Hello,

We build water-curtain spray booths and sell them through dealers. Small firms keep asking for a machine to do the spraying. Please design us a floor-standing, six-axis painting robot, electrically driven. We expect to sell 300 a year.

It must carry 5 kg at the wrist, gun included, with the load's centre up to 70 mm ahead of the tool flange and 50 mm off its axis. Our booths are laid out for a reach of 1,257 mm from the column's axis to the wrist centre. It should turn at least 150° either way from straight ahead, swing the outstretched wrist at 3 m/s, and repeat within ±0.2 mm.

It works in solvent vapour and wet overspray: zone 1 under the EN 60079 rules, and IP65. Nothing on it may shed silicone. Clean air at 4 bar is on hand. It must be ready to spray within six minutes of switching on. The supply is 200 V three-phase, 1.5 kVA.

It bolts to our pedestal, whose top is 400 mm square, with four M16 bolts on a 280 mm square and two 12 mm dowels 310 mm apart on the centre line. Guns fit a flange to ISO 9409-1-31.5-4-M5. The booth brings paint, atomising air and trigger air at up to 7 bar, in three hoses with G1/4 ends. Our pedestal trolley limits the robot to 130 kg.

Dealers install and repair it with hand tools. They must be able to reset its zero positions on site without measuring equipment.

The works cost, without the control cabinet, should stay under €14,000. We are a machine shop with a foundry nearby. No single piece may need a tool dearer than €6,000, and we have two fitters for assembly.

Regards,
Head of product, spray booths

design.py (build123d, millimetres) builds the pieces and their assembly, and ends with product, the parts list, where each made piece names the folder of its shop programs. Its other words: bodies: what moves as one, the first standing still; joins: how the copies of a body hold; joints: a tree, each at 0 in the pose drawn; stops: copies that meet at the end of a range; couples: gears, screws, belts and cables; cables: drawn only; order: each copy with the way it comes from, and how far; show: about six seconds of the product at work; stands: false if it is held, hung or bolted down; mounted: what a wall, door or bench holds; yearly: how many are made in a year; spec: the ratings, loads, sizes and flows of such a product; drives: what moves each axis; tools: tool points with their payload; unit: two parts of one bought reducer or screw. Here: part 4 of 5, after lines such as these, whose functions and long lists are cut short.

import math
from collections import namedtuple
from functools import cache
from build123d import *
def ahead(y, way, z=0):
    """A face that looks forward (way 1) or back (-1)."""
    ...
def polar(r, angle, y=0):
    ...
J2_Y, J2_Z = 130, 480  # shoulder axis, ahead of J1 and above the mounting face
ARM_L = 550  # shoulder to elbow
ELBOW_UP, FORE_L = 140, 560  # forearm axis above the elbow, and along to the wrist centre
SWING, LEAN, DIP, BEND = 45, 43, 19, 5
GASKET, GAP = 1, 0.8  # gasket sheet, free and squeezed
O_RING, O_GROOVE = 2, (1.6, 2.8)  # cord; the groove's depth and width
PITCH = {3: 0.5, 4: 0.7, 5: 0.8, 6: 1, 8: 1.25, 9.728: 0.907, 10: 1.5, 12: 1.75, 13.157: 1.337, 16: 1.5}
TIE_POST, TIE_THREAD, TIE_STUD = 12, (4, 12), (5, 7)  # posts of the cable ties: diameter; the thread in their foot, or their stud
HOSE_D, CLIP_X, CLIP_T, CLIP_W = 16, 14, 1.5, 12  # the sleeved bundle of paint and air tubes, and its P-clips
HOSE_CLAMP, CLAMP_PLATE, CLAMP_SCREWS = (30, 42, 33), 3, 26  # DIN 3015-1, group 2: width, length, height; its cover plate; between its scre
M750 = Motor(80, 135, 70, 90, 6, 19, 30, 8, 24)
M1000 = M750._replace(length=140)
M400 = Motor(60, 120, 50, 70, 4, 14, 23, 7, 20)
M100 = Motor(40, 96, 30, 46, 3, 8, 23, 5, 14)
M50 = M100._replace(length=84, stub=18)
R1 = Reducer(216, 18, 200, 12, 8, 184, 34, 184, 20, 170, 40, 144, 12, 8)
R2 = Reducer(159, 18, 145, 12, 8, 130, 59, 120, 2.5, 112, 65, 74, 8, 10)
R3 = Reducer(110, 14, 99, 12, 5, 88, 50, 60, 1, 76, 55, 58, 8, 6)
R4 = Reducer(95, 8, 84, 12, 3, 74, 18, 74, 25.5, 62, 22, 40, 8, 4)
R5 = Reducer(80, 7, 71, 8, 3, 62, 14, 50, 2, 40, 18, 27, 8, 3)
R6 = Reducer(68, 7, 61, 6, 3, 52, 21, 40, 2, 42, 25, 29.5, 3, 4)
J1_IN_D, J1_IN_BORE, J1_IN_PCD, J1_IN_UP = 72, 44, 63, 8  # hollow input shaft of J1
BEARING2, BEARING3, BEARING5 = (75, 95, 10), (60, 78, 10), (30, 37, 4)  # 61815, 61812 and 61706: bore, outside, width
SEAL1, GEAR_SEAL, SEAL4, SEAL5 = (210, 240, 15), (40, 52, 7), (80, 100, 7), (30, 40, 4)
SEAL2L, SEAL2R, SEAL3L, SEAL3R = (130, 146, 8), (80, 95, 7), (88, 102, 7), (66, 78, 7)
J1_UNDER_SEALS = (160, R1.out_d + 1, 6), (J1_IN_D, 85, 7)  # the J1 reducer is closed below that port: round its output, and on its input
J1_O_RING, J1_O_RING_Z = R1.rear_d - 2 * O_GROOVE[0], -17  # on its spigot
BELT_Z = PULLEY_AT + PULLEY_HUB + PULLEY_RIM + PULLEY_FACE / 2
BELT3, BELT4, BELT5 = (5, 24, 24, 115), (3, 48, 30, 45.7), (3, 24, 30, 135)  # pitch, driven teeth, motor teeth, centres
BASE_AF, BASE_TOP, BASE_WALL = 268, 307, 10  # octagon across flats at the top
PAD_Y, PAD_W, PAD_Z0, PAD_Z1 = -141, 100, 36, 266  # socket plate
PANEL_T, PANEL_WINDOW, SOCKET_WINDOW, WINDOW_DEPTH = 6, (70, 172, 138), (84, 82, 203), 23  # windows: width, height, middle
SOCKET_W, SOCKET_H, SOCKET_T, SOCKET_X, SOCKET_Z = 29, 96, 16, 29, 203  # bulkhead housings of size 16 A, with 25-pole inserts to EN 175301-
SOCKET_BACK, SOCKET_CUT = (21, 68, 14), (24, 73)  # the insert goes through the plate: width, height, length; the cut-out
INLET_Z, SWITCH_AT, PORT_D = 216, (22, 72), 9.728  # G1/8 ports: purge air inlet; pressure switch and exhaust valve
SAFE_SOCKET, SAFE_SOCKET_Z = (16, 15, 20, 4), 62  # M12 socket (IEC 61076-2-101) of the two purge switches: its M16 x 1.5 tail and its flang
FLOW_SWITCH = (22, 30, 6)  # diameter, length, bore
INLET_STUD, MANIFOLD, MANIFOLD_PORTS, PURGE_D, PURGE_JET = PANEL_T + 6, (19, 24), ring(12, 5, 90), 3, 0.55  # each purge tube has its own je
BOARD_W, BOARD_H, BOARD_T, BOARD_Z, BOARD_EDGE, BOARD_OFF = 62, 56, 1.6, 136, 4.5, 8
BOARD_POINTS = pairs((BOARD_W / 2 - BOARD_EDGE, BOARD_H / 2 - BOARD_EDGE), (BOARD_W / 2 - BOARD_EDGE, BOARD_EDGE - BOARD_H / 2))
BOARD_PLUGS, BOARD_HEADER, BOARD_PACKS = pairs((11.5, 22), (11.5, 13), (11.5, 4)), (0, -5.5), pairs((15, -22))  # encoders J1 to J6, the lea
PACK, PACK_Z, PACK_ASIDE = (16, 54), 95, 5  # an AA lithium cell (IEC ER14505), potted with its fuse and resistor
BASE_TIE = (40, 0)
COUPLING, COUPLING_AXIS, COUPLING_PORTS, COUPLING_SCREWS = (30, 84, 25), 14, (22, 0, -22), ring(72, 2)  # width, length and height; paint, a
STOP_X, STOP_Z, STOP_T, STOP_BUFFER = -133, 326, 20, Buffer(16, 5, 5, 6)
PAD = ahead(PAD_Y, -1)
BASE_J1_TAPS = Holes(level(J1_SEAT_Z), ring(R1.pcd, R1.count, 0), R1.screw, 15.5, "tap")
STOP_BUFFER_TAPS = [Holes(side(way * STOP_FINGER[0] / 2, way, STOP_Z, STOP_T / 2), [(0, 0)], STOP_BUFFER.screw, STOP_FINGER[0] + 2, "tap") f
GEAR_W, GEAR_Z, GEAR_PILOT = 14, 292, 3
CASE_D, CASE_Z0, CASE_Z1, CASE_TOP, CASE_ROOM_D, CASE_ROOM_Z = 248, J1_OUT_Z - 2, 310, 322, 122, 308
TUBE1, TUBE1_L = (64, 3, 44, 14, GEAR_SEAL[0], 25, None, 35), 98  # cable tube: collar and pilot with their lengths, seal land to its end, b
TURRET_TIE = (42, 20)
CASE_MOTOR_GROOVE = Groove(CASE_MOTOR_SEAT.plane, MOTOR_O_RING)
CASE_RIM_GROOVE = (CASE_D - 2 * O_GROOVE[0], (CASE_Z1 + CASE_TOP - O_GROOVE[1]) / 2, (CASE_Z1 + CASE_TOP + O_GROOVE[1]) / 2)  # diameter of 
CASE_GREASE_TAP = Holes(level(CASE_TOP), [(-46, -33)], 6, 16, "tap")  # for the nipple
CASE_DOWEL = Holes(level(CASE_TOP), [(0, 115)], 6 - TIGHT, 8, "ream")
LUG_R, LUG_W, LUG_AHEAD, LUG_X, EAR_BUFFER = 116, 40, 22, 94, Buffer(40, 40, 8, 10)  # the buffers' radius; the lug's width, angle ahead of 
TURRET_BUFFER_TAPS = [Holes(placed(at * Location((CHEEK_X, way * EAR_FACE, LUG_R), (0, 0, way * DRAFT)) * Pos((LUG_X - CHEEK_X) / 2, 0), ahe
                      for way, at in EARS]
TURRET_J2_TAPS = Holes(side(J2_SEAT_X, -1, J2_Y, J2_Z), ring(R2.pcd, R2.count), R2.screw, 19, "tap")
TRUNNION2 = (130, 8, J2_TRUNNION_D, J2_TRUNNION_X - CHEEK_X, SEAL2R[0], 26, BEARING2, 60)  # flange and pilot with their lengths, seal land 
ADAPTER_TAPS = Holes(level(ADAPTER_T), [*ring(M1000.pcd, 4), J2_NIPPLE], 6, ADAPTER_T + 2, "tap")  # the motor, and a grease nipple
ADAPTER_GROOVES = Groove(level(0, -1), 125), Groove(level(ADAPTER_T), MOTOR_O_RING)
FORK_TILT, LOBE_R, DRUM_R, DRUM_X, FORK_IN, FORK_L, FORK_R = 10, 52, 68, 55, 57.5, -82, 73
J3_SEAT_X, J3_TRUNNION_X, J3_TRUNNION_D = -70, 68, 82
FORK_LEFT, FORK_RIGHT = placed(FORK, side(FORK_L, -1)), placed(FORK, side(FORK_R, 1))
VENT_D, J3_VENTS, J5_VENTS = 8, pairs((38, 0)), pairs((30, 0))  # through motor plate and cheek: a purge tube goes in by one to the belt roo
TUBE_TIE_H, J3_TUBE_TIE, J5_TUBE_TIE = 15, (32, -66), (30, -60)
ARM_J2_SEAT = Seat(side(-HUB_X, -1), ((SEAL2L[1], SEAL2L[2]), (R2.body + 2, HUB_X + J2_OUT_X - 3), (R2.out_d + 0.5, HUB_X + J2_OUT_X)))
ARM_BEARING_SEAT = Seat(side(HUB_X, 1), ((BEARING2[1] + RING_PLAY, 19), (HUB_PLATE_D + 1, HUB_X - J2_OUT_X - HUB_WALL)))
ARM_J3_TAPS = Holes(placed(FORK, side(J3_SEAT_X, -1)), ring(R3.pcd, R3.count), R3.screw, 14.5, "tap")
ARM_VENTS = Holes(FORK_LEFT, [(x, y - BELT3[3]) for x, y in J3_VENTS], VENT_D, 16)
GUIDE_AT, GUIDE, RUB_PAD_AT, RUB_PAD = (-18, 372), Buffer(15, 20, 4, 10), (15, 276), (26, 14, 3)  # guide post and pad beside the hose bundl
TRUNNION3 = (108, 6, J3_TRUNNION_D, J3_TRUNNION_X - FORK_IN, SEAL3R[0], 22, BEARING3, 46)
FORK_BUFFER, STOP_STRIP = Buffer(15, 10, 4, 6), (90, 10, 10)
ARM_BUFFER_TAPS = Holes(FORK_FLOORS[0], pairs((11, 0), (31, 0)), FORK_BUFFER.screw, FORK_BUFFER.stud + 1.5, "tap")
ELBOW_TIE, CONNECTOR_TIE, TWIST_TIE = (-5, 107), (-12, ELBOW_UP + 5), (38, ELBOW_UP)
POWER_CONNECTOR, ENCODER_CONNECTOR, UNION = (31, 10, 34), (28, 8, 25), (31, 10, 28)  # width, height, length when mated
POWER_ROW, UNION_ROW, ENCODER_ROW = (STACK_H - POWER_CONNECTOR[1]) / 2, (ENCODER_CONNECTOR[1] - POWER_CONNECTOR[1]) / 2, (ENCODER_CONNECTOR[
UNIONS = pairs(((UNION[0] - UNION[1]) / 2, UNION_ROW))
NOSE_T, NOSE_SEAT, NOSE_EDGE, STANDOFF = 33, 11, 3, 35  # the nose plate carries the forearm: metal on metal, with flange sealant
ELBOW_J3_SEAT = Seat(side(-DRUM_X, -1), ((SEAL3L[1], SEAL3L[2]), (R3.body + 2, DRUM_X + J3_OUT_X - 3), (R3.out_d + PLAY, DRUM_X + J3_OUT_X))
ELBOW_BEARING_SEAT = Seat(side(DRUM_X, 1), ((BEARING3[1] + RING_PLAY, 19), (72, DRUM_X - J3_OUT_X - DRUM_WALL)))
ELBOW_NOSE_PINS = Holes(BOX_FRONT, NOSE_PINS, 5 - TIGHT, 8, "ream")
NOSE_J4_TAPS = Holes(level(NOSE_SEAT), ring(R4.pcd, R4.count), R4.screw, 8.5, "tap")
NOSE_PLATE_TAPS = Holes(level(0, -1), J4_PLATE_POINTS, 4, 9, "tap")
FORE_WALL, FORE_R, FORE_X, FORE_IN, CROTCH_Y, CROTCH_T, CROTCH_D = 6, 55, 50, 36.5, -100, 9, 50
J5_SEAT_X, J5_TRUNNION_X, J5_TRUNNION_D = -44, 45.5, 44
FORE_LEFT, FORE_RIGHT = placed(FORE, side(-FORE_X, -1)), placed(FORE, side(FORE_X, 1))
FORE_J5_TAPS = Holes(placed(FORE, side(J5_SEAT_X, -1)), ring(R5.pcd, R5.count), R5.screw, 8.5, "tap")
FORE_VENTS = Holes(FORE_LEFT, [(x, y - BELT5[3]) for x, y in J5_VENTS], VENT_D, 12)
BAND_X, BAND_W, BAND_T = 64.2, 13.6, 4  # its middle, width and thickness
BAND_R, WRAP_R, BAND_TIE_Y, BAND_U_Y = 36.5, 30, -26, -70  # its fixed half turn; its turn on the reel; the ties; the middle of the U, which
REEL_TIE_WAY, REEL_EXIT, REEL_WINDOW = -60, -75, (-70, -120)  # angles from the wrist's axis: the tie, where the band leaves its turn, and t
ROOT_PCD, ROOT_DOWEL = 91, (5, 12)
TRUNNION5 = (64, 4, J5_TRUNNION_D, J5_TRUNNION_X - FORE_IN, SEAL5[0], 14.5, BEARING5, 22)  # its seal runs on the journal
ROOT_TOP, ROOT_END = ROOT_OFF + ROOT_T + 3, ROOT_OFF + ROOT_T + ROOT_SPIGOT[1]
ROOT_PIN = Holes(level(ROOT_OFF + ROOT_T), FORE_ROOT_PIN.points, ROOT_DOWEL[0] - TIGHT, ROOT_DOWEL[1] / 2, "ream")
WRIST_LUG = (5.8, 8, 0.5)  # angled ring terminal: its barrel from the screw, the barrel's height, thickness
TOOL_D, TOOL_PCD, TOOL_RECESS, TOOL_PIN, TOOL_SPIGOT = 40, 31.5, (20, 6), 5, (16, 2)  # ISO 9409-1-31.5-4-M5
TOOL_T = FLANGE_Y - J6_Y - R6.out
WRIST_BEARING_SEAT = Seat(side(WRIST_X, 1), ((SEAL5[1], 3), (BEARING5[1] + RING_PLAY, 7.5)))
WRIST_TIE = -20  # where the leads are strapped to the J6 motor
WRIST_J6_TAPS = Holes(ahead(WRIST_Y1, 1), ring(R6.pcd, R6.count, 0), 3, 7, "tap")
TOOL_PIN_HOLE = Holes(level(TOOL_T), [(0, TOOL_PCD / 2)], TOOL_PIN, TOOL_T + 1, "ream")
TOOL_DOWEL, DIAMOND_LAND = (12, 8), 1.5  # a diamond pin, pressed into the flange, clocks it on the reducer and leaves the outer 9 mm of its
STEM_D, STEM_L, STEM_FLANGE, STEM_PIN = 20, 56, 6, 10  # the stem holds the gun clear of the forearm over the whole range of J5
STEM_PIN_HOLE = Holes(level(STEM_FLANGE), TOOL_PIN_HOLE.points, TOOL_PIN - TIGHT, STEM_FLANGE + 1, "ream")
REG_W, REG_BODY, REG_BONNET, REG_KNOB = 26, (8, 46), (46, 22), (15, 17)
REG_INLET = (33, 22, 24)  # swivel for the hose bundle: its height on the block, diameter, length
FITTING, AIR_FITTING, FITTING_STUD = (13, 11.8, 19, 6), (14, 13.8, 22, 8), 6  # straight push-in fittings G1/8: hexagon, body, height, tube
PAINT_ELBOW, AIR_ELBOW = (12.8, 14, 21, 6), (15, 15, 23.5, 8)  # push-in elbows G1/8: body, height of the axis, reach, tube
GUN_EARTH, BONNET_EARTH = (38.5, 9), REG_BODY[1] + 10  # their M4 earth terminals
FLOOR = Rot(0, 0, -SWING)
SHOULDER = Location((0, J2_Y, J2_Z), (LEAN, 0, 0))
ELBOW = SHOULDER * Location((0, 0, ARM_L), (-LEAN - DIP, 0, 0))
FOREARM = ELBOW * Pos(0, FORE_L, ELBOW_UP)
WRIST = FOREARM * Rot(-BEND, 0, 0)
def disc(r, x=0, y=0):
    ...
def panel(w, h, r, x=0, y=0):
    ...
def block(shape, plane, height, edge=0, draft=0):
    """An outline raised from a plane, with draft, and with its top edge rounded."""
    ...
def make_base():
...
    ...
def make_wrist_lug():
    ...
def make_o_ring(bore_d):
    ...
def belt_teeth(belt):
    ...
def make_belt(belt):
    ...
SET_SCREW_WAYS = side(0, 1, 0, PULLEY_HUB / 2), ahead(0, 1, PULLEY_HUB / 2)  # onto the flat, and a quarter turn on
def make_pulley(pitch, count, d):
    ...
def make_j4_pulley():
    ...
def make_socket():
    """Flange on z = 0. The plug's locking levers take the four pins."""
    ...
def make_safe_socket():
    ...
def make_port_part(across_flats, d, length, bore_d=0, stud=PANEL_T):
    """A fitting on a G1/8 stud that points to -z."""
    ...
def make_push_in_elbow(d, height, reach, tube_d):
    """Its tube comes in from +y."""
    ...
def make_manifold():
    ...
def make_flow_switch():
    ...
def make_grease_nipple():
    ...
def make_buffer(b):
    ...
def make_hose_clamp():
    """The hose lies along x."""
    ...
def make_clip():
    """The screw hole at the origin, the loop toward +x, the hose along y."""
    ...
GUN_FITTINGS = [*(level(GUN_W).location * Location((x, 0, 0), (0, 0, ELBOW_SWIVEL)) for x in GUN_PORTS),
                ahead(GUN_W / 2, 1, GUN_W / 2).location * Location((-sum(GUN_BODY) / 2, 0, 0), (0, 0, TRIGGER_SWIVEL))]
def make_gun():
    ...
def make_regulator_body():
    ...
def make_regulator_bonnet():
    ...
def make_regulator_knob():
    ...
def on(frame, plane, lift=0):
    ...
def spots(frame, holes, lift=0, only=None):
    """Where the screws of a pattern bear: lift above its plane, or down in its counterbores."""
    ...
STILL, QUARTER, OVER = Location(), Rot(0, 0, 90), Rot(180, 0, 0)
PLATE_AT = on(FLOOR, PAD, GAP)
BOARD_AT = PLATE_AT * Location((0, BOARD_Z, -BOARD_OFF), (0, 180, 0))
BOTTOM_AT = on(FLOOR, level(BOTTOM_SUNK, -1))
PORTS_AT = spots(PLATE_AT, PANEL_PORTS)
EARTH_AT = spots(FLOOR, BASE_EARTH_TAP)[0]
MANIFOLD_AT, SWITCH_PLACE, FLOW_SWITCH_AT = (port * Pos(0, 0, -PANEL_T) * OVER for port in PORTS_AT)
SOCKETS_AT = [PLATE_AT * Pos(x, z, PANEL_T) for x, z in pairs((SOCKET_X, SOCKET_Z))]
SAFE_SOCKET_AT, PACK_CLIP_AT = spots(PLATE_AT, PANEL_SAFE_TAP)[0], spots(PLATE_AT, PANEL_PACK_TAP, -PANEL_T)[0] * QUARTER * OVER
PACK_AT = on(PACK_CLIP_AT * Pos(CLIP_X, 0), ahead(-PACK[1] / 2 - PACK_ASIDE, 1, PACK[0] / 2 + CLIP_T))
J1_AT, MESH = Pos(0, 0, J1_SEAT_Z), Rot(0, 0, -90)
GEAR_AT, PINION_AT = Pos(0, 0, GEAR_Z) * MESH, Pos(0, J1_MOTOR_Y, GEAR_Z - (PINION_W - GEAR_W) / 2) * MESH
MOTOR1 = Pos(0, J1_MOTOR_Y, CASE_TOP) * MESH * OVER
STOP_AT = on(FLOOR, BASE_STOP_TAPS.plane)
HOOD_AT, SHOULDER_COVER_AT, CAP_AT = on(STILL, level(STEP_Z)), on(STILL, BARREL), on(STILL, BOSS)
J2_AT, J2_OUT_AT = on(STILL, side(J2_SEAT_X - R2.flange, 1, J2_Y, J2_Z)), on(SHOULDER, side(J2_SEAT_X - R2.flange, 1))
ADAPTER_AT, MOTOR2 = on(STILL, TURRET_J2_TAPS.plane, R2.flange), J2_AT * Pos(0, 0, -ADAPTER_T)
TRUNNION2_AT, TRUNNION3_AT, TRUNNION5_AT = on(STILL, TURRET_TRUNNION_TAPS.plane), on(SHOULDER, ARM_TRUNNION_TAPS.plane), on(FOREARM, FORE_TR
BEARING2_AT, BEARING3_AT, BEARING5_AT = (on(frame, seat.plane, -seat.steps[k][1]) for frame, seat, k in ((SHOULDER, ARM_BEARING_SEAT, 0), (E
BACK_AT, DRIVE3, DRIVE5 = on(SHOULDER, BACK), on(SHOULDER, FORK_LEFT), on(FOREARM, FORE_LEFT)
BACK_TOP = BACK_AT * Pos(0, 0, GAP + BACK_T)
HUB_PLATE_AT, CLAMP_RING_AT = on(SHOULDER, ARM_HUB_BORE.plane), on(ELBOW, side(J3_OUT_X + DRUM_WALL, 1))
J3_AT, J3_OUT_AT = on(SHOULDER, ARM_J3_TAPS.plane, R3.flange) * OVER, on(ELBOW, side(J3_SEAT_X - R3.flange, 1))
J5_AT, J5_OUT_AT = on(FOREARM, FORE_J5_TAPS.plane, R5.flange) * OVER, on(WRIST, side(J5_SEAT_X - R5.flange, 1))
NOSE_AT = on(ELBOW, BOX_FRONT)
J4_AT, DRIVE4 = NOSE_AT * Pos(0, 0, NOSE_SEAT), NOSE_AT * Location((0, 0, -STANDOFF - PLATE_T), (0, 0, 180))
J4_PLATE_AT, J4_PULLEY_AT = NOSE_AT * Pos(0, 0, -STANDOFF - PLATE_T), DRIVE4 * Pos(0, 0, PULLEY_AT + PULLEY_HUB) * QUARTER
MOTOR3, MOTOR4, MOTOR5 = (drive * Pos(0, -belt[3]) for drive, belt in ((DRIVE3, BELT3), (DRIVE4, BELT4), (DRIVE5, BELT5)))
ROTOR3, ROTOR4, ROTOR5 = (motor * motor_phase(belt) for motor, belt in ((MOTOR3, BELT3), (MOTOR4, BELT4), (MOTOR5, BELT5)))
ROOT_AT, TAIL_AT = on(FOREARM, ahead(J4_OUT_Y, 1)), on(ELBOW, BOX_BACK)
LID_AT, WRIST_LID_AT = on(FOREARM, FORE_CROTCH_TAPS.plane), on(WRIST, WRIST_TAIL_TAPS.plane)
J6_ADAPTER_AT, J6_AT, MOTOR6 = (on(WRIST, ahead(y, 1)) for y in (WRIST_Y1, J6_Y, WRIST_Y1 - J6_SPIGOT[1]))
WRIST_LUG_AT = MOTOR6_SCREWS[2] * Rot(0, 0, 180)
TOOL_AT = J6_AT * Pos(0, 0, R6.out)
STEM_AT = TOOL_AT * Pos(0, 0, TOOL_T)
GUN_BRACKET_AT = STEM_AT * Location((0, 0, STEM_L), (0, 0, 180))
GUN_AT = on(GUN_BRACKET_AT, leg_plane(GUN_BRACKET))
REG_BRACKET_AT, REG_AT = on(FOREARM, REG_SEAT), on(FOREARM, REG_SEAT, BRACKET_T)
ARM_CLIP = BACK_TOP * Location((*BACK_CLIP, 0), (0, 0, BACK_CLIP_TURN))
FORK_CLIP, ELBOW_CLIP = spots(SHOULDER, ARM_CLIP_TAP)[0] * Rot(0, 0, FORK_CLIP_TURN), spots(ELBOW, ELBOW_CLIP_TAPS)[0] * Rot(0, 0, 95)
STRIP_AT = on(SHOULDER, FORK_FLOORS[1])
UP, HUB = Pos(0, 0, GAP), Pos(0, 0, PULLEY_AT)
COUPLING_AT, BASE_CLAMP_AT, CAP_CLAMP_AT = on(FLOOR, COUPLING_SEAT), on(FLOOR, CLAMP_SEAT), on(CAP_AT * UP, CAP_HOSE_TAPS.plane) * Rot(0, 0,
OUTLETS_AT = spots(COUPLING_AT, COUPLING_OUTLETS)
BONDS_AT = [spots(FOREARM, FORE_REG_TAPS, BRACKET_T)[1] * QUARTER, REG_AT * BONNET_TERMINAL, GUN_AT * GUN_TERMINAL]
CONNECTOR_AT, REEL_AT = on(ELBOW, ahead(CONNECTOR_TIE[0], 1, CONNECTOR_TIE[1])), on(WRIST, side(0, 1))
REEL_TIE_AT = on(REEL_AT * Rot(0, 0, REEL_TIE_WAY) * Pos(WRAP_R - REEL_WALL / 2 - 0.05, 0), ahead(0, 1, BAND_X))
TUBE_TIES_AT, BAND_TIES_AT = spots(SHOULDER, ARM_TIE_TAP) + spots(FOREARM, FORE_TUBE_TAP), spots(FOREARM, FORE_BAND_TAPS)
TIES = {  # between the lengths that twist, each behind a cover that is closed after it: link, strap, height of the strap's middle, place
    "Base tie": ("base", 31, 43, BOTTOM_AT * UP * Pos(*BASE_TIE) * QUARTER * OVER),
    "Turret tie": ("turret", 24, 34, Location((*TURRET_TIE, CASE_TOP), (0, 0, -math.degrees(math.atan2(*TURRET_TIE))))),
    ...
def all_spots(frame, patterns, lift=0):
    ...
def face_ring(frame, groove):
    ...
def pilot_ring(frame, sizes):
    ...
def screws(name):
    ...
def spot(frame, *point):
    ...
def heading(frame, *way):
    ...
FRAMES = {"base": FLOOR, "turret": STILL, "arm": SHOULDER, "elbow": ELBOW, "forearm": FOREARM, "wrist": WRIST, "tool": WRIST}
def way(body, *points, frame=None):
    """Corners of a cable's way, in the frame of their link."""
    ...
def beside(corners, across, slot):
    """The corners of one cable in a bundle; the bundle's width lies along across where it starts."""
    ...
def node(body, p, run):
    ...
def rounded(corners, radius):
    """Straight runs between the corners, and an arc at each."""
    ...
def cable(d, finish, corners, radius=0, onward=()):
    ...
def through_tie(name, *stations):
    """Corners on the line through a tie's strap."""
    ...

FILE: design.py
# The harness, link by link: it comes in along one axis and leaves along the next. Its first and last points only give those directions.
# It hangs free in the base for the twist of J1. Between the tie and the socket plate it lies in a loop, which lets the plate come out by 200 mm.
SERVICE_LOOP = ((-66, 78, 52), (-66, 78, 140), (-72, -10, 150), (-15, -45, 170))
HARNESS = [
    (way("base", (0, 0, 300)) + through_tie("Base tie", -BASE_TIE[0], 48) + way("base", *SERVICE_LOOP), (1, 0, 0)),
    (way("turret", (0, 0, 200)) + through_tie("Turret tie", -math.hypot(*TURRET_TIE), 38) + way("turret", (77, 64, 425), (102, J2_Y, J2_Z), (0, J2_Y, J2_Z)), (1, 0, 0)),
    (way("arm", (90, 0, 0), (16, 0, 0), (16, 0, 90)) + through_tie("Arm tie", 40, -30) + way("arm", (14, 14, 340), (28, 19, 397), (83, 20, 440), (83, 0, ARM_L), (0, 0, ARM_L)), heading(SHOULDER, 0, 1, 0)),
    (way("elbow", (90, 0, 0), (12, 0, 0)) + through_tie("Elbow tie", 39, -49) + through_tie("Connector tie", 42, -300), heading(ELBOW, 0, 1, 0)),
    (way("elbow", (0, 0, ELBOW_UP), (0, TWIST_TIE[0] - 8, ELBOW_UP)) + through_tie("Forearm tie", 38, -13) + way("forearm", (BAND_X, -141, 25)), heading(FOREARM, 0, 0, -1)),
]
TO_J1, TO_J2, TO_J3, TO_J4, TO_CONNECTOR, TO_WRIST = (1, 0), (1, 0), (2, 5), (3, 3), (3, 3), (4, 3)  # link, and its corners before the branch


def along(slot, link_number, count):
    """One cable's corners from the base up to its branch."""
    parts = [beside(corners, across, slot if k else (slot[0], -slot[1])) for k, (corners, across) in enumerate(HARNESS[:link_number + 1])]
    parts[0], parts[-1] = parts[0][::-1], parts[-1][:count]
    return [corner for part in parts for corner in part]


def plug(body, frame, m, side_of):
    return way(body, tuple(plug_point(m, side_of)), frame=frame)


def line(d, finish, start, slot, branch, end, pole=None, wrist_slot=None, band=None):
    """A cable of the harness. One that goes on to the forearm is two, which meet at a pole of the wrist's connectors; from there on it has another slot."""
    if not pole:
        return [cable(d, finish, start + along(slot, *branch) + end, 4 * d * (d == PURGE_D))]
    half = {POWER_ROW: POWER_CONNECTOR, UNION_ROW: UNION, ENCODER_ROW: ENCODER_CONNECTOR}[pole[1]][-1] / 2
    rear, front = (way("elbow", *((*pole, z) for z in stations), frame=CONNECTOR_AT) for stations in ((-42 - pole[1] / 2, -half), (half, half + 6)))
    onward = beside(*HARNESS[branch[0]], wrist_slot)[:branch[1]]
    return [cable(d, finish, start + along(slot, *TO_CONNECTOR) + rear),
            cable(d, finish, front + onward + to_band(band[0]), onward=round_j5(d, *band, end)) if band else cable(d, finish, front + onward + end, 4 * d)]


def to_band(x):
    lead = (BAND_X - x) / 2
    return way("forearm", (x, lead - 141, 25), (x, -120, BAND_R), (x, BAND_TIE_Y, BAND_R))


def turn_at_j5(body, x, centre, r, start, end):
    """Nodes on a circle square to J5, from one angle down to another."""
    count = math.ceil((start - end) / 60)
    angles = [start + (end - start) * k / count for k in range(count + 1)]
    return [node(body, spot(FRAMES[body] * Pos(x, *centre), 0, *polar(r, a)), heading(FRAMES[body], 0, *polar(1, a - 90))) for a in angles]


def round_j5(d, x, z, end):
    """One line of the band, at x: the fixed half turn, the U, the turn on the reel, in at its window, and at z through its tube."""
    r, y = 3.1 * d, 3
    centre = polar(WRAP_R - r, REEL_EXIT)
    leaves = math.degrees(math.atan2(z - centre[1], y - centre[0]) + math.acos(r / math.dist(centre, (y, z)))) - 360
    window = turn_at_j5("wrist", x, centre, r, REEL_EXIT, leaves)
    return (turn_at_j5("forearm", x, (0, 0), BAND_R, 90, -90) + turn_at_j5("forearm", x, (BAND_U_Y, (WRAP_R - BAND_R) / 2), (WRAP_R + BAND_R) / 2, 270, 90)
            + turn_at_j5("wrist", x, (0, 0), WRAP_R, 90 + BEND, REEL_EXIT) + window[1:-1] + rounded([("wrist", Vector(window[-1][1]))] + way("wrist", (x, y, z), (BESIDE_J6, y, z)) + end, r))


def from_socket(x, z, y, side_of=1):
    return way("base", *((side_of * SOCKET_X + x, depth, SOCKET_Z + z) for depth in (PAD_Y - 2 * GAP - PANEL_T + SOCKET_BACK[2], y)))


def from_lug(body, place, screw, run):
    x, _, z = lug_mouth(screw)
    return way(body, (x, 0, z), (x + run, 0, z), frame=place)


def from_board(point, height=28):
    return way("base", *((*point, z) for z in (BOARD_T + 6, height)), frame=BOARD_AT)


BESIDE_J6 = M50.frame / 2 + BAND_T / 2
POWER = (  # diameter, place on the socket's back, place in the bundle, branch, the corners from there to the plug; its pole, its place in the forearm and in the band
    (7, (-4.5, 15), (-6, -10), TO_J1, way("turret", (-6, -10, 358), (-57, -54, 358), (-57, -72, 444)) + plug("turret", MOTOR1, M750, 1)),
    (7, (4.5, 9), (-8.5, 8), TO_J2, way("turret", (-8.5, 8, 358), (-76, 32, 358), (-110, 40, 410), (-185, 40, 410), (-220, 85, 447)) + plug("turret", MOTOR2, M1000, -1)),
    (6, (0, 1), (0, 8.2), TO_J3, way("arm", (28, -8, 385)) + plug("arm", MOTOR3 * QUARTER, M400, -1)),
    (4.5, (-5, -6), (-7.2, 0), TO_J4, way("elbow", (36, -54, 160), (-16, -14, 186)) + plug("elbow", MOTOR4 * QUARTER, M100, 1)),
    (4.5, (5, -11), (-2.8, 2.3), TO_WRIST, way("forearm", (36, -168, 18)) + plug("forearm", MOTOR5 * QUARTER, M100, -1), (4, POWER_ROW), (-2.8, 2.3)),
    (BAND_T, (0, -18), (-2.8, -2.3), TO_WRIST, way("wrist", (BESIDE_J6, -27, 4.8), (BESIDE_J6, -43.5, 17), (2, -38, 17)), (-6, POWER_ROW), (-2.8, -2.3), (68.8, 4.8)),
)
ENCODER = (
    ((6, -9), TO_J1, way("turret", (6, -9, 358), (57, -52, 358), (57, -70, 444)) + plug("turret", MOTOR1, M750, -1)),
    ((-12, -2), TO_J2, way("turret", (-12, -2, 358), (-76, 20, 358), (-110, 30, 420), (-175, 40, 430), (-218, 72, 513)) + plug("turret", MOTOR2, M1000, 1)),
    ((0, -7), TO_J3, way("arm", (28, 44, 385)) + plug("arm", MOTOR3 * QUARTER, M400, 1)),
    ((9.1, 0), TO_J4, way("elbow", (40, -48, 160), (16, -10, 186)) + plug("elbow", MOTOR4 * QUARTER, M100, -1)),
    ((1.6, 2.1), TO_WRIST, way("forearm", (36, -168, -18)) + plug("forearm", MOTOR5 * QUARTER, M100, 1), (5, ENCODER_ROW), (1.6, 2.1)),
    ((1.6, -2.1), TO_WRIST, way("wrist", (BESIDE_J6, -29, 0.6), (BESIDE_J6, -44, -17), (2, -37.5, -17)), (-3, ENCODER_ROW), (1.6, -2.1), (64.7, 0.6)),
)


def through_clip(body, place, way_of, before=30, after=30):
    return way(body, *((CLIP_X, way_of * y, HOSE_D / 2 + CLIP_T) for y in (-before, -CLIP_W / 2, CLIP_W / 2, after)), frame=place)


def through_clamp(body, place, *stations, y=0):
    return way(body, *((x, y, HOSE_CLAMP[2] / 2) for x in stations), frame=place)


def to_belt_room(body, drive, belt, vent, tie, beyond):
    """In by a vent, through the tie, and on past the reducer's pulley."""
    return way(body, (vent[0], -belt[3], -32), (vent[0], -belt[3], TUBE_TIE_H), (tie[0], tie[1] - 14, TUBE_TIE_H), (tie[0], 10, TUBE_TIE_H), (14, beyond, TUBE_TIE_H), frame=drive)


def to_gun(k, drop):
    """The tubes come up to the gun from behind."""
    return way("tool", *((0, run, (PAINT_ELBOW, AIR_ELBOW, PAINT_ELBOW)[k][1]) for run in (drop, 12)), frame=GUN_AT * GUN_FITTINGS[k])


PURGE_END = (BESIDE_J6, -24, -3.1)
BOND_START = from_lug("base", EARTH_AT, 6, 20) + way("base", (30, -30, 130))
BOND_END = way("wrist", (BESIDE_J6, -13, -6), (BESIDE_J6, -13, -20)) + way("wrist", (WRIST_LUG[0], 0, 24), (WRIST_LUG[0], 0, WRIST_LUG[1]), frame=WRIST_LUG_AT)

PURGE = (  # place in the bundle, branch, and the corners from there to the open end
    ((11.5, -5), TO_J1, way("turret", (11.5, -5, 358), (72, -44, 358), (58, -86, 366), (58, -86, 420), (42, -86, 420))),
    ((-12.6, 3), TO_J2, way("turret", (-12.6, 3, 358), (-76, 26, 358), (-110, 28, 398), (-185, 28, 398), (-198, 118, 400), (-198, 124, 438))),
    ((9, 4.4), TO_J3, to_belt_room("arm", DRIVE3, BELT3, J3_VENTS[0], J3_TUBE_TIE, 42)),
    ((5.2, 0), TO_WRIST, to_belt_room("forearm", DRIVE5, BELT5, J5_VENTS[0], J5_TUBE_TIE, 32), UNIONS[0], (-0.2, 5.6)),
    ((-7, -4.4), TO_WRIST, way("wrist", PURGE_END), UNIONS[1], (5.05, 0), (61.1, PURGE_END[2])),
)
GUN_TUBES = (  # paint, atomising air, trigger air: diameter, place on the block, the loop that lets J5 and J6 turn, the run into the gun
    (6, 23, ((-89, -146, 14), (-87, -20, -12), (-76, 4, -124)), 92),
    (8, 31, ((-89, -144, 22), (-88, -12, -8), (-73, 15, -126)), 104),
    (6, 39, ((-88, -142, 30), (-87, -4, -4), (-72, 24, -122), (-16, 68, -118), (2, 100, -80)), 62),
)
# The loops of the hose bundle: 1 m that rolls round the base with J1, 0.45 m from the shoulder's cap onto the arm, 0.5 m across the elbow's drum, and one that hangs for J4
J1_LOOP = way("turret", (152, 290, 62), (150, 470, 110), (148, 462, 380))
J2_LOOP = way("turret", (162, -32, 501)) + way("arm", (28, 116, 11), (-11, 168, 9.5), frame=BACK_TOP)
J3_WRAP = [(x, *polar(r, angle)) for x, r, angle in ((7, 97, -80), (6, 85, -125), (16, 83, -160), (40, 83, 166), (66, 88, 132))]
J3_LOOP = way("arm", *J3_WRAP[:3], frame=ELBOW) + way("elbow", *J3_WRAP[3:], (68, -22, 150))
J4_LOOP = way("elbow", (74, 230, 166), (96, 258, 44), (104, 414, 60), (118, 312, 232)) + way("forearm", (-10, -305, 84))
CABLES = [
    *(part for d, hole, *route in POWER for part in line(d, "orange rubber", from_socket(*hole, -90), *route)),
    *(part for point, route in zip(BOARD_PLUGS, ENCODER) for part in line(BAND_T, "#4a4f55 plastic", from_board(point, 36), *route)),
    cable(6, "grey rubber", from_socket(0, 10, -62, -1) + from_board(BOARD_HEADER, 60)[::-1]),
    cable(4, "orange rubber", from_socket(0, -27, -114, -1) + from_socket(0, -27, -114)[::-1], 16),  # brakes
    cable(2, "red plastic", way("base", (0, 0, PACK[1]), (0, 0, PACK[1] + 8), frame=PACK_AT) + way("base", (-30, -32, 20), frame=BOARD_AT) + from_board(BOARD_PACKS[1], 20)[::-1], 7),  # battery
    *(cable(3, "#5aa9e6 plastic", way("base", *((3 * side_of, 0, z) for z in (-SAFE_SOCKET[1], -58)), frame=SAFE_SOCKET_AT) + way("base", (x, 0, 52), (x, 0, top), frame=place))
      for side_of, place, x, top in ((1, SWITCH_PLACE, 0, 33), (-1, FLOW_SWITCH_AT, -7, FLOW_SWITCH[1]))),
    cable(3, "green plastic", from_socket(7, 17, -90) + way("base", (90, -20, 190), (90, -20, 60), (80, 60, 60), (56, 111, 100)) + from_lug("base", EARTH_AT, 6, 1)[:1]),  # protective earth, with a loop of its own
    *line(2, "green plastic", BOND_START, (6.5, 7.5), TO_WRIST, BOND_END, (12, POWER_ROW), (3.8, 4.4), (58.5, -5.8)),  # bonding wire
    *(part for port, route in zip(MANIFOLD_PORTS, PURGE) for part in line(PURGE_D, "blue plastic", way("base", (*port, MANIFOLD[1] - 8), (*port, MANIFOLD[1] + 26), frame=MANIFOLD_AT), *route)),
    # paint and air: three tubes go from the coupling into one sleeve, and in it to the regulator
    *(cable(d, "white plastic", way("base", (0, 0, 8), (0, 0, 32), frame=outlet) + through_clamp("base", BASE_CLAMP_AT, -62, y=y / 2) + through_clamp("base", BASE_CLAMP_AT, -24, y=y / 4))
      for (d, *_), outlet, y in zip(GUN_TUBES, OUTLETS_AT, COUPLING_PORTS)),
    cable(HOSE_D, "white plastic", through_clamp("base", BASE_CLAMP_AT, -24, 15, 60) + J1_LOOP + through_clamp("turret", CAP_CLAMP_AT, 86, 15, -15, -60) + J2_LOOP
          + through_clip("arm", ARM_CLIP, 1) + way("arm", (-1, 366, 16), frame=BACK_TOP) + through_clip("arm", FORK_CLIP, 1, 21, 24)
          + J3_LOOP + through_clip("elbow", ELBOW_CLIP, -1, 100) + J4_LOOP + way("forearm", (REG_INLET[0], -REG_W, REG_W / 2), frame=REG_AT), 100),
    *(cable(d, "white plastic", way("forearm", (x, REG_W / 2, REG_W / 2), (x, 32, REG_W / 2), frame=REG_AT) + way("forearm", *loop) + to_gun(k, drop), 60) for k, (d, x, loop, drop) in enumerate(GUN_TUBES)),
    # bonding wires in a white sheath: to the bonnet, and beside the paint tube's loop to the gun
    cable(2, "white plastic", from_lug("forearm", BONDS_AT[0], 4, 22) + way("forearm", (BONNET_EARTH, 46, -9), frame=REG_AT) + from_lug("forearm", BONDS_AT[1], 4, 9)[::-1], 8),
    cable(2, "white plastic", from_lug("forearm", BONDS_AT[0], 4, 12) + way("forearm", (14, 44, REG_W / 2 + 8), frame=REG_AT) + way("forearm", *((x, y - 4, z - 5) for x, y, z in GUN_TUBES[0][2]))
          + from_lug("tool", BONDS_AT[2], 4, 44)[::-1], 60),
]


def tie(name):
    _, d, reach, place = TIES[name]
    return place * make_cable_tie(d, reach, name == "Turret tie")


if __name__ == "__main__":
    forearm_cover = make_forearm_cover()
    socket, connector_gasket, grease_nipple = make_socket(), make_connector_gasket(), make_grease_nipple()
    board_standoff, motor_standoff, nose_dowel = make_standoff(3, BOARD_OFF, PANEL_T), make_standoff(4, STANDOFF, 8), make_dowel(5, 14)
    assembly = Compound(children=[
        FLOOR * make_base(),  # Base-1
        BOTTOM_AT * make_bottom_gasket(),  # Bottom gasket-1
        BOTTOM_AT * UP * make_bottom_plate(),  # Bottom plate-1
        *screws("Bottom screw"),  # Bottom screw
        EARTH_AT * make_earth_lug(6),  # Earth lug-1
        *screws("Earth screw"),  # Earth screw
        on(FLOOR, PAD) * make_socket_gasket(),  # Socket gasket-1
        PLATE_AT * make_socket_plate(),  # Socket plate-1
        *screws("Socket plate screw"),  # Socket plate screw
        *[place * connector_gasket for place in SOCKETS_AT],  # Connector gasket
        SOCKETS_AT[0] * UP * socket,  # Power socket-1
        SOCKETS_AT[1] * UP * socket,  # Signal socket-1
        *screws("Socket screw"),  # Socket screw
        SAFE_SOCKET_AT * make_safe_socket(),  # Purge socket-1
        PORTS_AT[0] * make_port_part(*FITTING, INLET_STUD),  # Purge inlet-1
        MANIFOLD_AT * make_manifold(),  # Purge manifold-1
        SWITCH_PLACE * make_port_part(19, 22, 34),  # Pressure switch-1
        PORTS_AT[2] * make_port_part(14, 15, 24, stud=INLET_STUD),  # Relief valve-1
        FLOW_SWITCH_AT * make_flow_switch(),  # Flow switch-1
        *[BOARD_AT * Pos(x, y, -BOARD_OFF) * board_standoff for x, y in BOARD_POINTS],  # Board standoff
        BOARD_AT * make_battery_board(),  # Battery board-1
        *screws("Board screw"),  # Board screw
        PACK_AT * block(disc(PACK[0] / 2), Plane.XY, PACK[1], 1),  # Battery pack-1
        PACK_CLIP_AT * make_clip(),  # Battery clip-1
        *screws("Battery clip screw"),  # Battery clip screw
        FLOOR * J1_AT * make_reducer_case(R1, J1_IN_D, BASE_J1_TAPS),  # J1 reducer case-1
        J1_AT * make_reducer_output(R1, J1_IN_D + 0.1),  # J1 reducer output-1
        J1_AT * MESH * make_j1_input(),  # J1 reducer input-1
        J1_AT * Pos(0, 0, -R1.rear) * make_lip_seal(*J1_UNDER_SEALS[0]),  # J1 reducer output seal-1
        J1_AT * Pos(0, 0, -R1.rear) * make_lip_seal(*J1_UNDER_SEALS[1]),  # J1 reducer input seal-1
        J1_AT * Pos(0, 0, J1_O_RING_Z) * make_o_ring(J1_O_RING),  # Base O-ring-1
        *screws("J1 case screw"),  # J1 case screw
        STOP_AT * make_stop_finger(),  # Stop finger-1
        *[place * make_buffer(STOP_BUFFER) for place in all_spots(STOP_AT, STOP_BUFFER_TAPS)],  # J1 buffer
        *screws("J1 stop screw"),  # J1 stop screw
        Pos(0, 0, BASE_TOP) * OVER * make_lip_seal(*SEAL1),  # J1 seal-1
        GEAR_AT * make_centre_gear(),  # Centre gear-1
        *screws("Centre gear screw"),  # Centre gear screw
        GEAR_AT * Pos(0, 0, GEAR_W - GEAR_SEAL[2]) * make_lip_seal(*GEAR_SEAL),  # Centre gear seal-1
        STILL * make_gear_case(),  # Gear case-1
        *screws("J1 output screw"),  # J1 output screw
        Pos(0, 0, sum(CASE_RIM_GROOVE[1:]) / 2) * make_o_ring(CASE_RIM_GROOVE[0]),  # Turret O-ring-1
        face_ring(STILL, CASE_MOTOR_GROOVE),  # Motor O-ring-1
        spots(STILL, CASE_DOWEL, -CASE_DOWEL.depth)[0] * make_dowel(6, 16),  # Turret dowel-1
        Pos(0, 0, CASE_TOP) * make_j1_tube(),  # J1 cable tube-1
        pilot_ring(Pos(0, 0, CASE_TOP), TUBE1),  # J1 O-ring-1
        *screws("J1 tube screw"),  # J1 tube screw
        spots(STILL, CASE_GREASE_TAP)[0] * grease_nipple,  # Grease nipple-1
        *screws("J1 grease plug"),  # J1 grease plug
        STILL * make_turret(),  # Turret-1
        *screws("Gear case screw"),  # Gear case screw
        *[place * make_buffer(EAR_BUFFER) for place in all_spots(STILL, TURRET_BUFFER_TAPS)],  # J2 buffer
        *screws("Eye bolt plug"),  # Eye bolt plug
        *screws("Test plug"),  # Test plug
        MOTOR1 * make_stator(M750),  # J1 motor stator-1
        MOTOR1 * make_rotor(M750),  # J1 motor rotor-1
        MOTOR1 * make_brake(M750),  # J1 motor brake-1
        MOTOR1 * make_encoder(M750),  # J1 motor encoder-1
        MOTOR1 * make_plugs(M750),  # J1 motor plugs-1
        PINION_AT * make_pinion(),  # Pinion-1
        *screws("Pinion set screw"),  # Pinion set screw
        *screws("J1 motor screw"),  # J1 motor screw
        HOOD_AT * make_hood_gasket(),  # Hood gasket-1
        HOOD_AT * UP * make_hood(),  # Hood-1
        *screws("Hood screw"),  # Hood screw
        J2_AT * make_reducer_case(R2, 36, TURRET_J2_TAPS),  # J2 reducer case-1
        J2_OUT_AT * make_reducer_output(R2),  # J2 reducer output-1
        J2_AT * make_j2_input(),  # J2 reducer input-1
        ADAPTER_AT * make_j2_adapter(),  # J2 motor adapter-1
        face_ring(ADAPTER_AT, ADAPTER_GROOVES[0]),  # Adapter O-ring-1
        face_ring(ADAPTER_AT, ADAPTER_GROOVES[1]),  # Motor O-ring-2
        *screws("J2 case screw"),  # J2 case screw
        spots(ADAPTER_AT, ADAPTER_TAPS)[4] * grease_nipple,  # Grease nipple-2
        *screws("J2 grease plug"),  # J2 grease plug
        MOTOR2 * make_stator(M1000),  # J2 motor stator-1
        MOTOR2 * make_rotor(M1000),  # J2 motor rotor-1
        MOTOR2 * make_brake(M1000),  # J2 motor brake-1
        MOTOR2 * make_encoder(M1000),  # J2 motor encoder-1
        MOTOR2 * make_plugs(M1000),  # J2 motor plugs-1
        *screws("J2 motor screw"),  # J2 motor screw
        SHOULDER_COVER_AT * make_shoulder_gasket(),  # Shoulder gasket-1
        SHOULDER_COVER_AT * UP * make_shoulder_cover(),  # Shoulder cover-1
        *screws("Shoulder cover screw"),  # Shoulder cover screw
        BEARING2_AT * make_bearing_ring(BEARING2, True),  # J2 bearing outer ring-1
        BEARING2_AT * make_bearing_balls(BEARING2),  # J2 bearing balls-1
        BEARING2_AT * make_bearing_ring(BEARING2, False),  # J2 bearing inner ring-1
        TRUNNION2_AT * make_j2_trunnion(),  # J2 trunnion-1
        pilot_ring(TRUNNION2_AT, TRUNNION2),  # J2 O-ring-1
        *screws("J2 trunnion screw"),  # J2 trunnion screw
        TRUNNION2_AT * make_cable_sleeve(TRUNNION2),  # J2 cable sleeve-1
        CAP_AT * make_cap_gasket(),  # Cap gasket-1
        CAP_AT * UP * make_cable_cap(),  # Cable cap-1
        *screws("Cable cap screw"),  # Cable cap screw
        COUPLING_AT * make_hose_coupling(),  # Hose coupling-1
        *screws("Coupling screw"),  # Coupling screw
        *[place * make_port_part(*FITTING, FITTING_STUD) for place in OUTLETS_AT[::2]],  # Coupling fitting
        OUTLETS_AT[1] * make_port_part(*AIR_FITTING, FITTING_STUD),  # Coupling air fitting-1
        *[place * make_hose_clamp() for place in (BASE_CLAMP_AT, CAP_CLAMP_AT)],  # Hose clamp
        *screws("Base clamp screw"),  # Base clamp screw
        *screws("Cap clamp screw"),  # Cap clamp screw
        SHOULDER * make_lower_arm(),  # Lower arm-1
        *[place * make_buffer(FORK_BUFFER) for place in spots(SHOULDER, ARM_BUFFER_TAPS)],  # J3 buffer
        STRIP_AT * block(panel(*STOP_STRIP[:2], 1), Plane.XY, STOP_STRIP[2]),  # J3 stop strip-1
        HUB_PLATE_AT * make_j2_hub_plate(),  # J2 hub plate-1
        *screws("J2 output screw"),  # J2 output screw
        on(SHOULDER, ARM_J2_SEAT.plane) * OVER * make_lip_seal(*SEAL2L),  # J2 left seal-1
        on(SHOULDER, ARM_BEARING_SEAT.plane) * OVER * make_lip_seal(*SEAL2R),  # J2 right seal-1
        BACK_AT * make_arm_gasket(),  # Arm gasket-1
        BACK_AT * UP * make_arm_cover(),  # Arm cover-1
        *screws("Arm cover screw"),  # Arm cover screw
        *[place * make_clip() for place in (ARM_CLIP, FORK_CLIP, ELBOW_CLIP)],  # Hose clip
        *screws("Arm clip screw"),  # Arm clip screw
        *screws("Fork clip screw"),  # Fork clip screw
        BACK_TOP * Pos(*GUIDE_AT) * make_buffer(GUIDE),  # Hose guide-1
        BACK_TOP * Pos(*RUB_PAD_AT) * block(panel(*RUB_PAD[:2], 2), Plane.XY, RUB_PAD[2]),  # Rub pad-1
        J3_AT * make_reducer_case(R3, M400.shaft, ARM_J3_TAPS),  # J3 reducer case-1
        J3_OUT_AT * make_reducer_output(R3),  # J3 reducer output-1
        J3_AT * Rot(0, 0, -90) * make_stub_input(R3, M400.shaft, FORK_L - J3_SEAT_X + R3.flange - M400.stub),  # J3 reducer input-1
        *screws("J3 case screw"),  # J3 case screw
        MOTOR3 * QUARTER * make_stator(M400),  # J3 motor stator-1
        ROTOR3 * make_rotor(M400),  # J3 motor rotor-1
        MOTOR3 * QUARTER * make_brake(M400),  # J3 motor brake-1
        MOTOR3 * QUARTER * make_encoder(M400),  # J3 motor encoder-1
        MOTOR3 * QUARTER * make_plugs(M400),  # J3 motor plugs-1
        MOTOR3 * make_j3_plate(),  # J3 motor plate-1
        *screws("J3 motor screw"),  # J3 motor screw
        *screws("J3 plate screw"),  # J3 plate screw
        ROTOR3 * HUB * make_pulley(BELT3[0], BELT3[2], M400.shaft),  # J3 pulley-1
        DRIVE3 * QUARTER * HUB * make_pulley(BELT3[0], BELT3[1], M400.shaft),  # J3 pulley-2
        *screws("J3 motor set screw"),  # J3 motor set screw
        *screws("J3 input set screw"),  # J3 input set screw
        DRIVE3 * Pos(0, 0, BELT_Z) * make_belt(BELT3),  # J3 belt-1
        BEARING3_AT * make_bearing_ring(BEARING3, True),  # J3 bearing outer ring-1
        BEARING3_AT * make_bearing_balls(BEARING3),  # J3 bearing balls-1
        BEARING3_AT * make_bearing_ring(BEARING3, False),  # J3 bearing inner ring-1
        TRUNNION3_AT * make_j3_trunnion(),  # J3 trunnion-1
        pilot_ring(TRUNNION3_AT, TRUNNION3),  # J3 O-ring-1
        *screws("J3 trunnion screw"),  # J3 trunnion screw
        TRUNNION3_AT * make_cable_sleeve(TRUNNION3),  # J3 cable sleeve-1
        DRIVE3 * make_fork_gasket(),  # Fork gasket-1
        on(SHOULDER, FORK_RIGHT) * make_fork_gasket(),  # Fork gasket-2
        DRIVE3 * UP * make_belt_cover(),  # Belt cover-1
        on(SHOULDER, FORK_RIGHT, GAP) * make_fork_cover(),  # Fork cover-1
        *screws("Belt cover screw"),  # Belt cover screw
        *screws("Fork cover screw"),  # Fork cover screw
        ELBOW * make_elbow(),  # Elbow housing-1
        CLAMP_RING_AT * make_j3_clamp_ring(),  # J3 clamp ring-1
        *screws("J3 output screw"),  # J3 output screw
        *screws("Elbow clip screw"),  # Elbow clip screw
        on(ELBOW, ELBOW_J3_SEAT.plane) * OVER * make_lip_seal(*SEAL3L),  # J3 left seal-1
        on(ELBOW, ELBOW_BEARING_SEAT.plane) * OVER * make_lip_seal(*SEAL3R),  # J3 right seal-1
        TAIL_AT * make_tail_gasket(),  # Tail gasket-1
        TAIL_AT * UP * make_tail_cover(),  # Tail cover-1
        *screws("Tail cover screw"),  # Tail cover screw
        NOSE_AT * make_nose_plate(),  # Nose plate-1
        *[place * nose_dowel for place in spots(ELBOW, ELBOW_NOSE_PINS, -7)],  # Nose dowel
        *screws("Nose screw"),  # Nose screw
        J4_AT * make_reducer_case(R4, 26, NOSE_J4_TAPS),  # J4 reducer case-1
        J4_AT * make_reducer_output(R4, 26.1),  # J4 reducer output-1
        J4_AT * Rot(0, 0, -90) * make_j4_input(),  # J4 reducer input-1
        *screws("J4 case screw"),  # J4 case screw
        NOSE_AT * Pos(0, 0, NOSE_T) * OVER * make_lip_seal(*SEAL4),  # J4 seal-1
        *[place * motor_standoff for place in spots(NOSE_AT, NOSE_PLATE_TAPS)],  # Motor standoff
        J4_PLATE_AT * make_j4_plate(),  # J4 motor plate-1
        MOTOR4 * QUARTER * make_stator(M100),  # J4 motor stator-1
        ROTOR4 * make_rotor(M100),  # J4 motor rotor-1
        MOTOR4 * QUARTER * make_brake(M100),  # J4 motor brake-1
        MOTOR4 * QUARTER * make_encoder(M100),  # J4 motor encoder-1
        MOTOR4 * QUARTER * make_plugs(M100),  # J4 motor plugs-1
        *screws("J4 motor screw"),  # J4 motor screw
        *screws("J4 plate screw"),  # J4 plate screw
        ROTOR4 * HUB * make_pulley(BELT4[0], BELT4[2], M100.shaft),  # Motor pulley-1
        J4_PULLEY_AT * make_j4_pulley(),  # J4 pulley-1
        *screws("J4 motor set screw"),  # J4 motor set screw
        *screws("J4 pulley screw"),  # J4 pulley screw
        DRIVE4 * Pos(0, 0, BELT_Z) * make_belt(BELT4),  # J4 belt-1
        ROOT_AT * make_forearm_flange(),  # Forearm flange-1
        ROOT_AT * Pos(0, 0, ROOT_TOP) * make_j4_tube(),  # J4 cable tube-1
        *screws("J4 tube screw"),  # J4 tube screw
        FOREARM * make_forearm(),  # Forearm-1
        *screws("J4 output screw"),  # J4 output screw
        *screws("Forearm screw"),  # Forearm screw
        spots(ROOT_AT, ROOT_PIN, -ROOT_PIN.depth)[0] * make_dowel(*ROOT_DOWEL),  # Forearm dowel-1
        LID_AT * make_fork_lid_gasket(),  # Fork lid gasket-1
        LID_AT * UP * make_fork_lid(),  # Fork lid-1
        *screws("Fork lid screw"),  # Fork lid screw
        J5_AT * make_reducer_case(R5, M100.shaft, FORE_J5_TAPS),  # J5 reducer case-1
        J5_OUT_AT * make_reducer_output(R5),  # J5 reducer output-1
        J5_AT * Rot(0, 0, -90) * make_stub_input(R5, M100.shaft, R5.flange - FORE_X - J5_SEAT_X - M100.stub),  # J5 reducer input-1
        *screws("J5 case screw"),  # J5 case screw
        MOTOR5 * QUARTER * make_stator(M100),  # J5 motor stator-1
        ROTOR5 * make_rotor(M100),  # J5 motor rotor-1
        MOTOR5 * QUARTER * make_brake(M100),  # J5 motor brake-1
        MOTOR5 * QUARTER * make_encoder(M100),  # J5 motor encoder-1
        MOTOR5 * QUARTER * make_plugs(M100),  # J5 motor plugs-1
        MOTOR5 * make_j5_plate(),  # J5 motor plate-1
        *screws("J5 motor screw"),  # J5 motor screw
        *screws("J5 plate screw"),  # J5 plate screw
        ROTOR5 * HUB * make_pulley(BELT5[0], BELT5[2], M100.shaft),  # Motor pulley-2
        DRIVE5 * QUARTER * HUB * make_pulley(BELT5[0], BELT5[1], M100.shaft),  # J5 pulley-1
        *screws("J5 motor set screw"),  # J5 motor set screw
        *screws("J5 input set screw"),  # J5 input set screw
        DRIVE5 * Pos(0, 0, BELT_Z) * make_belt(BELT5),  # J5 belt-1
        BEARING5_AT * make_bearing_ring(BEARING5, True),  # J5 bearing outer ring-1
        BEARING5_AT * make_bearing_balls(BEARING5),  # J5 bearing balls-1
        BEARING5_AT * make_bearing_ring(BEARING5, False),  # J5 bearing inner ring-1
        TRUNNION5_AT * make_j5_trunnion(),  # J5 trunnion-1

        pilot_ring(TRUNNION5_AT, TRUNNION5),  # J5 O-ring-1
        *screws("J5 trunnion screw"),  # J5 trunnion screw
        REEL_AT * make_j5_reel(),  # J5 cable reel-1
        REEL_TIE_AT * make_reel_tie(),  # Reel tie-1
        *[place * make_cable_tie((BAND_T + 0.2, BAND_W), BAND_X - FORE_X, True) for place in BAND_TIES_AT],  # Band tie
        *[place * make_cable_tie(PURGE_D, TUBE_TIE_H, True) for place in TUBE_TIES_AT],  # Tube tie
        *[place * make_vent_bush() for place in (spots(SHOULDER, ARM_VENTS)[0], spots(FOREARM, FORE_VENTS)[0])],  # Vent bush
        DRIVE5 * make_forearm_gasket(),  # Forearm gasket-1
        on(FOREARM, FORE_RIGHT) * make_forearm_gasket(),  # Forearm gasket-2
        DRIVE5 * UP * forearm_cover,  # Forearm cover-1
        on(FOREARM, FORE_RIGHT, GAP) * forearm_cover,  # Forearm cover-2
        *screws("Left forearm cover screw"),  # Left forearm cover screw
        *screws("Right forearm cover screw"),  # Right forearm cover screw
        REG_BRACKET_AT * make_regulator_bracket(),  # Regulator bracket-1
        REG_AT * make_regulator_body(),  # Regulator body-1
        REG_AT * make_regulator_bonnet(),  # Regulator bonnet-1
        REG_AT * make_regulator_knob(),  # Regulator knob-1
        *screws("Regulator bracket screw"),  # Regulator bracket screw
        *screws("Regulator screw"),  # Regulator screw
        WRIST * make_wrist_body(),  # Wrist body-1
        *screws("J5 output screw"),  # J5 output screw
        on(WRIST, WRIST_BEARING_SEAT.plane, SEAL5[2] - WRIST_BEARING_SEAT.steps[0][1]) * OVER * make_lip_seal(*SEAL5),  # J5 right seal-1
        WRIST_LID_AT * make_wrist_gasket(),  # Wrist gasket-1
        WRIST_LID_AT * UP * make_wrist_lid(),  # Wrist lid-1
        *screws("Wrist lid screw"),  # Wrist lid screw
        J6_ADAPTER_AT * make_j6_adapter(),  # J6 motor adapter-1
        MOTOR6 * make_stator(M50),  # J6 motor stator-1
        MOTOR6 * make_rotor(M50),  # J6 motor rotor-1
        MOTOR6 * make_brake(M50),  # J6 motor brake-1
        MOTOR6 * make_encoder(M50),  # J6 motor encoder-1
        MOTOR6 * make_plugs(M50),  # J6 motor plugs-1
        WRIST_LUG_AT * make_wrist_lug(),  # Wrist lug-1
        *screws("J6 motor screw"),  # J6 motor screw
        J6_AT * make_reducer_case(R6, 16, WRIST_J6_TAPS),  # J6 reducer case-1
        J6_AT * make_reducer_output(R6),  # J6 reducer output-1
        J6_AT * make_j6_input(),  # J6 reducer input-1
        *screws("J6 case screw"),  # J6 case screw
        TOOL_AT * make_tool_flange(),  # Tool flange-1
        spots(TOOL_AT, TOOL_PIN_HOLE, -TOOL_T - TOOL_DOWEL[1])[0] * make_diamond_pin(),  # Tool dowel-1
        *screws("Tool flange screw"),  # Tool flange screw
        STEM_AT * make_gun_stem(),  # Gun stem-1
        spots(STEM_AT, STEM_PIN_HOLE, -STEM_FLANGE - STEM_PIN / 2)[0] * make_dowel(TOOL_PIN, STEM_PIN),  # Stem dowel-1
        *screws("Gun stem screw"),  # Gun stem screw
        GUN_BRACKET_AT * make_gun_bracket(),  # Gun bracket-1
        *screws("Gun bracket screw"),  # Gun bracket screw
        GUN_AT * make_gun(),  # Spray gun-1
        *screws("Gun screw"),  # Gun screw
        GUN_AT * GUN_FITTINGS[0] * make_push_in_elbow(*PAINT_ELBOW),  # Paint fitting-1
        GUN_AT * GUN_FITTINGS[1] * make_push_in_elbow(*AIR_ELBOW),  # Air fitting-1
        GUN_AT * GUN_FITTINGS[2] * make_push_in_elbow(*PAINT_ELBOW),  # Trigger fitting-1
        *[place * make_earth_lug(4) for place in BONDS_AT],  # Bonding lug
        *screws("Bonnet earth screw"),  # Bonnet earth screw
        *screws("Gun earth screw"),  # Gun earth screw
        tie("Base tie"),  # Base tie-1
        *screws("Base tie screw"),  # Base tie screw
        tie("Turret tie"),  # Turret tie-1
        tie("Arm tie"),  # Arm tie-1
        *screws("Arm tie screw"),  # Arm tie screw
        tie("Elbow tie"),  # Elbow tie-1
        tie("Connector tie"),  # Connector tie-1
        tie("Twist tie"),  # Twist tie-1
        *screws("Elbow tie screw"),  # Elbow tie screw
        CONNECTOR_AT * Pos(0, POWER_ROW) * make_connector_half(POWER_CONNECTOR, False),  # Wrist connector socket-1
        CONNECTOR_AT * Pos(0, POWER_ROW) * make_connector_half(POWER_CONNECTOR, True),  # Wrist connector plug-1
        CONNECTOR_AT * Pos(0, ENCODER_ROW) * make_connector_half(ENCODER_CONNECTOR, False),  # Encoder connector socket-1
        CONNECTOR_AT * Pos(0, ENCODER_ROW) * make_connector_half(ENCODER_CONNECTOR, True),  # Encoder connector plug-1
        CONNECTOR_AT * make_tube_union(),  # Tube union-1
        tie("Forearm tie"),  # Forearm tie-1
        *screws("Forearm tie screw"),  # Forearm tie screw
        on(WRIST, ahead(WRIST_TIE, 1)) * make_wrist_tie(),  # Wrist tie-1
    ])


# ================================================================ product
WHITE = "#dcdedb paint"
IRON, CAST, BAR, SHEET_AL, STEEL, GEAR_STEEL, MILD, INOX, ACETAL = "ductile iron", "aluminium A356", "aluminium 6061-T6", "aluminium 5052-H32", "steel C45", "alloy steel 42CrMo4", "mild steel S235", "stainless steel 304", "acetal (POM)"


def made(name, material, finish):
    return {"folder": name.lower().replace(" ", "_"), "material": material, "finish": finish}


def bought(name, material, finish, grams, **more):
    return {"bought": name, "material": material, "finish": finish, "grams": grams, **more}


def threads(d, starts, way, length, male=False):
    return [{"male": male, "d": d, "pitch": PITCH[d], "from": list(p), "to": list(Vector(p) + Vector(way) * length)} for p in starts]


DOWN, RISE, ORIGIN = (0, 0, -1), (0, 0, 1), [(0, 0, 0)]


def port_thread(stud=PANEL_T):
    return threads(PORT_D, ORIGIN, DOWN, stud, True)


def motor_unit(j, link_body, rating, grams):
    name = f"AC servo motor 200 V {rating}, 3000 rpm rated and {5000 if j < 4 else 7000} at most, short frame, shaft end to order, with shaft oil seal, thermal protector on two poles of the encoder plug, 24 V spring brake and 17-bit multi-turn encoder"
    parts = (("stator", "steel", "black paint", 0.5), ("rotor", "steel", "bright steel", 0.22), ("brake", "steel", "grey steel", 0.21), ("encoder", "PBT-GF30", "#a3201c plastic", 0.05), ("plugs", "PA6-GF30", "black plastic", 0.02))
    return {f"J{j} motor {part}": (f"J{j} rotor" if part == "rotor" else link_body, bought(name, material, finish, round(share * grams))) for part, material, finish, share in parts}


def reducer_unit(j, bodies, name, r, grams, input_threads=()):
    output_threads = [] if r is R1 else threads(r.out_screw, [(*p, r.out) for p in output_points(r)], DOWN, 2.4 * r.out_screw)
    parts = (("case", "grey steel", []), ("output", "bright steel", output_threads), ("input", "bright steel", list(input_threads)))
    return {f"J{j} reducer {part}": (body, bought(name, "alloy steel", finish, mass, threads=tapped)) for (part, finish, tapped), body, mass in zip(parts, bodies, grams)}


def bearing_unit(j, inner_body, outer_body, bearing, trunnion, grams):
    name = "thin section ball bearing {} x {} x {}, sealed, clearance C3".format(*bearing)
    parts = (("inner ring", inner_body, 0.38), ("balls", outer_body, 0.14), ("outer ring", outer_body, 0.48))
    return {**{f"J{j} bearing {part}": (body, bought(name, "bearing steel", "ground steel", round(share * grams))) for part, body, share in parts},
            f"J{j} trunnion": (inner_body, made(f"J{j} trunnion", STEEL, "blackened steel")),
            f"J{j} O-ring": (inner_body, o_ring(trunnion_groove(trunnion)[0]))}


def cable_sleeve(trunnion):
    return bought(f"slit polymer clip bush {trunnion[7] - 2} x {trunnion[7]}, as cable guard", "acetal (POM)", "white plastic", round(trunnion[7] * (trunnion[5] + 15) / 230), flexible=True)


def o_ring(bore_d):
    return bought(f"O-ring {bore_d:g} x {O_RING}, FKM", "rubber FKM", "black rubber", round(bore_d / 55, 1))


def buffer(b, finish, grams):
    return bought(f"polyurethane buffer {b.d} x {b.height}, 90 Shore A, M{b.screw} stud", "TPU", finish, grams, threads=threads(b.screw, ORIGIN, DOWN, b.stud, True))


def cable_tie(reach, stud):
    return bought(f"cable tie 4.8 mm on a screw-on post mount, {reach:.0f} high", "PA6", "black plastic", 5,
                  threads=threads(TIE_STUD[0], ORIGIN, DOWN, TIE_STUD[1], True) if stud else threads(TIE_THREAD[0], ORIGIN, RISE, TIE_THREAD[1]))


def lip_seal(sizes):  # the slim sizes are turned to order by a seal supplier
    return bought("rotary shaft seal {} x {} x {}, FKM".format(*sizes), "rubber FKM", "black rubber", round(sizes[0] * (sizes[1] - sizes[0]) * sizes[2] / 450))


def pulley(pitch, count, d, grams):
    return bought(f"flanged toothed pulley, {count} teeth of {pitch} mm HTD, for a 9 mm belt, bore {d}, two set screws", "aluminium 6061", "aluminium", grams,
                  threads=[t for way in SET_SCREW_WAYS for t in threads(4, [way.offset(d / 2).origin], way.z_dir, 6)])


def belt(sizes):
    return bought(f"timing belt HTD {sizes[0]}M, 9 wide, endless, {belt_teeth(sizes)} teeth, antistatic", "rubber", "black rubber", 2 * sizes[0])
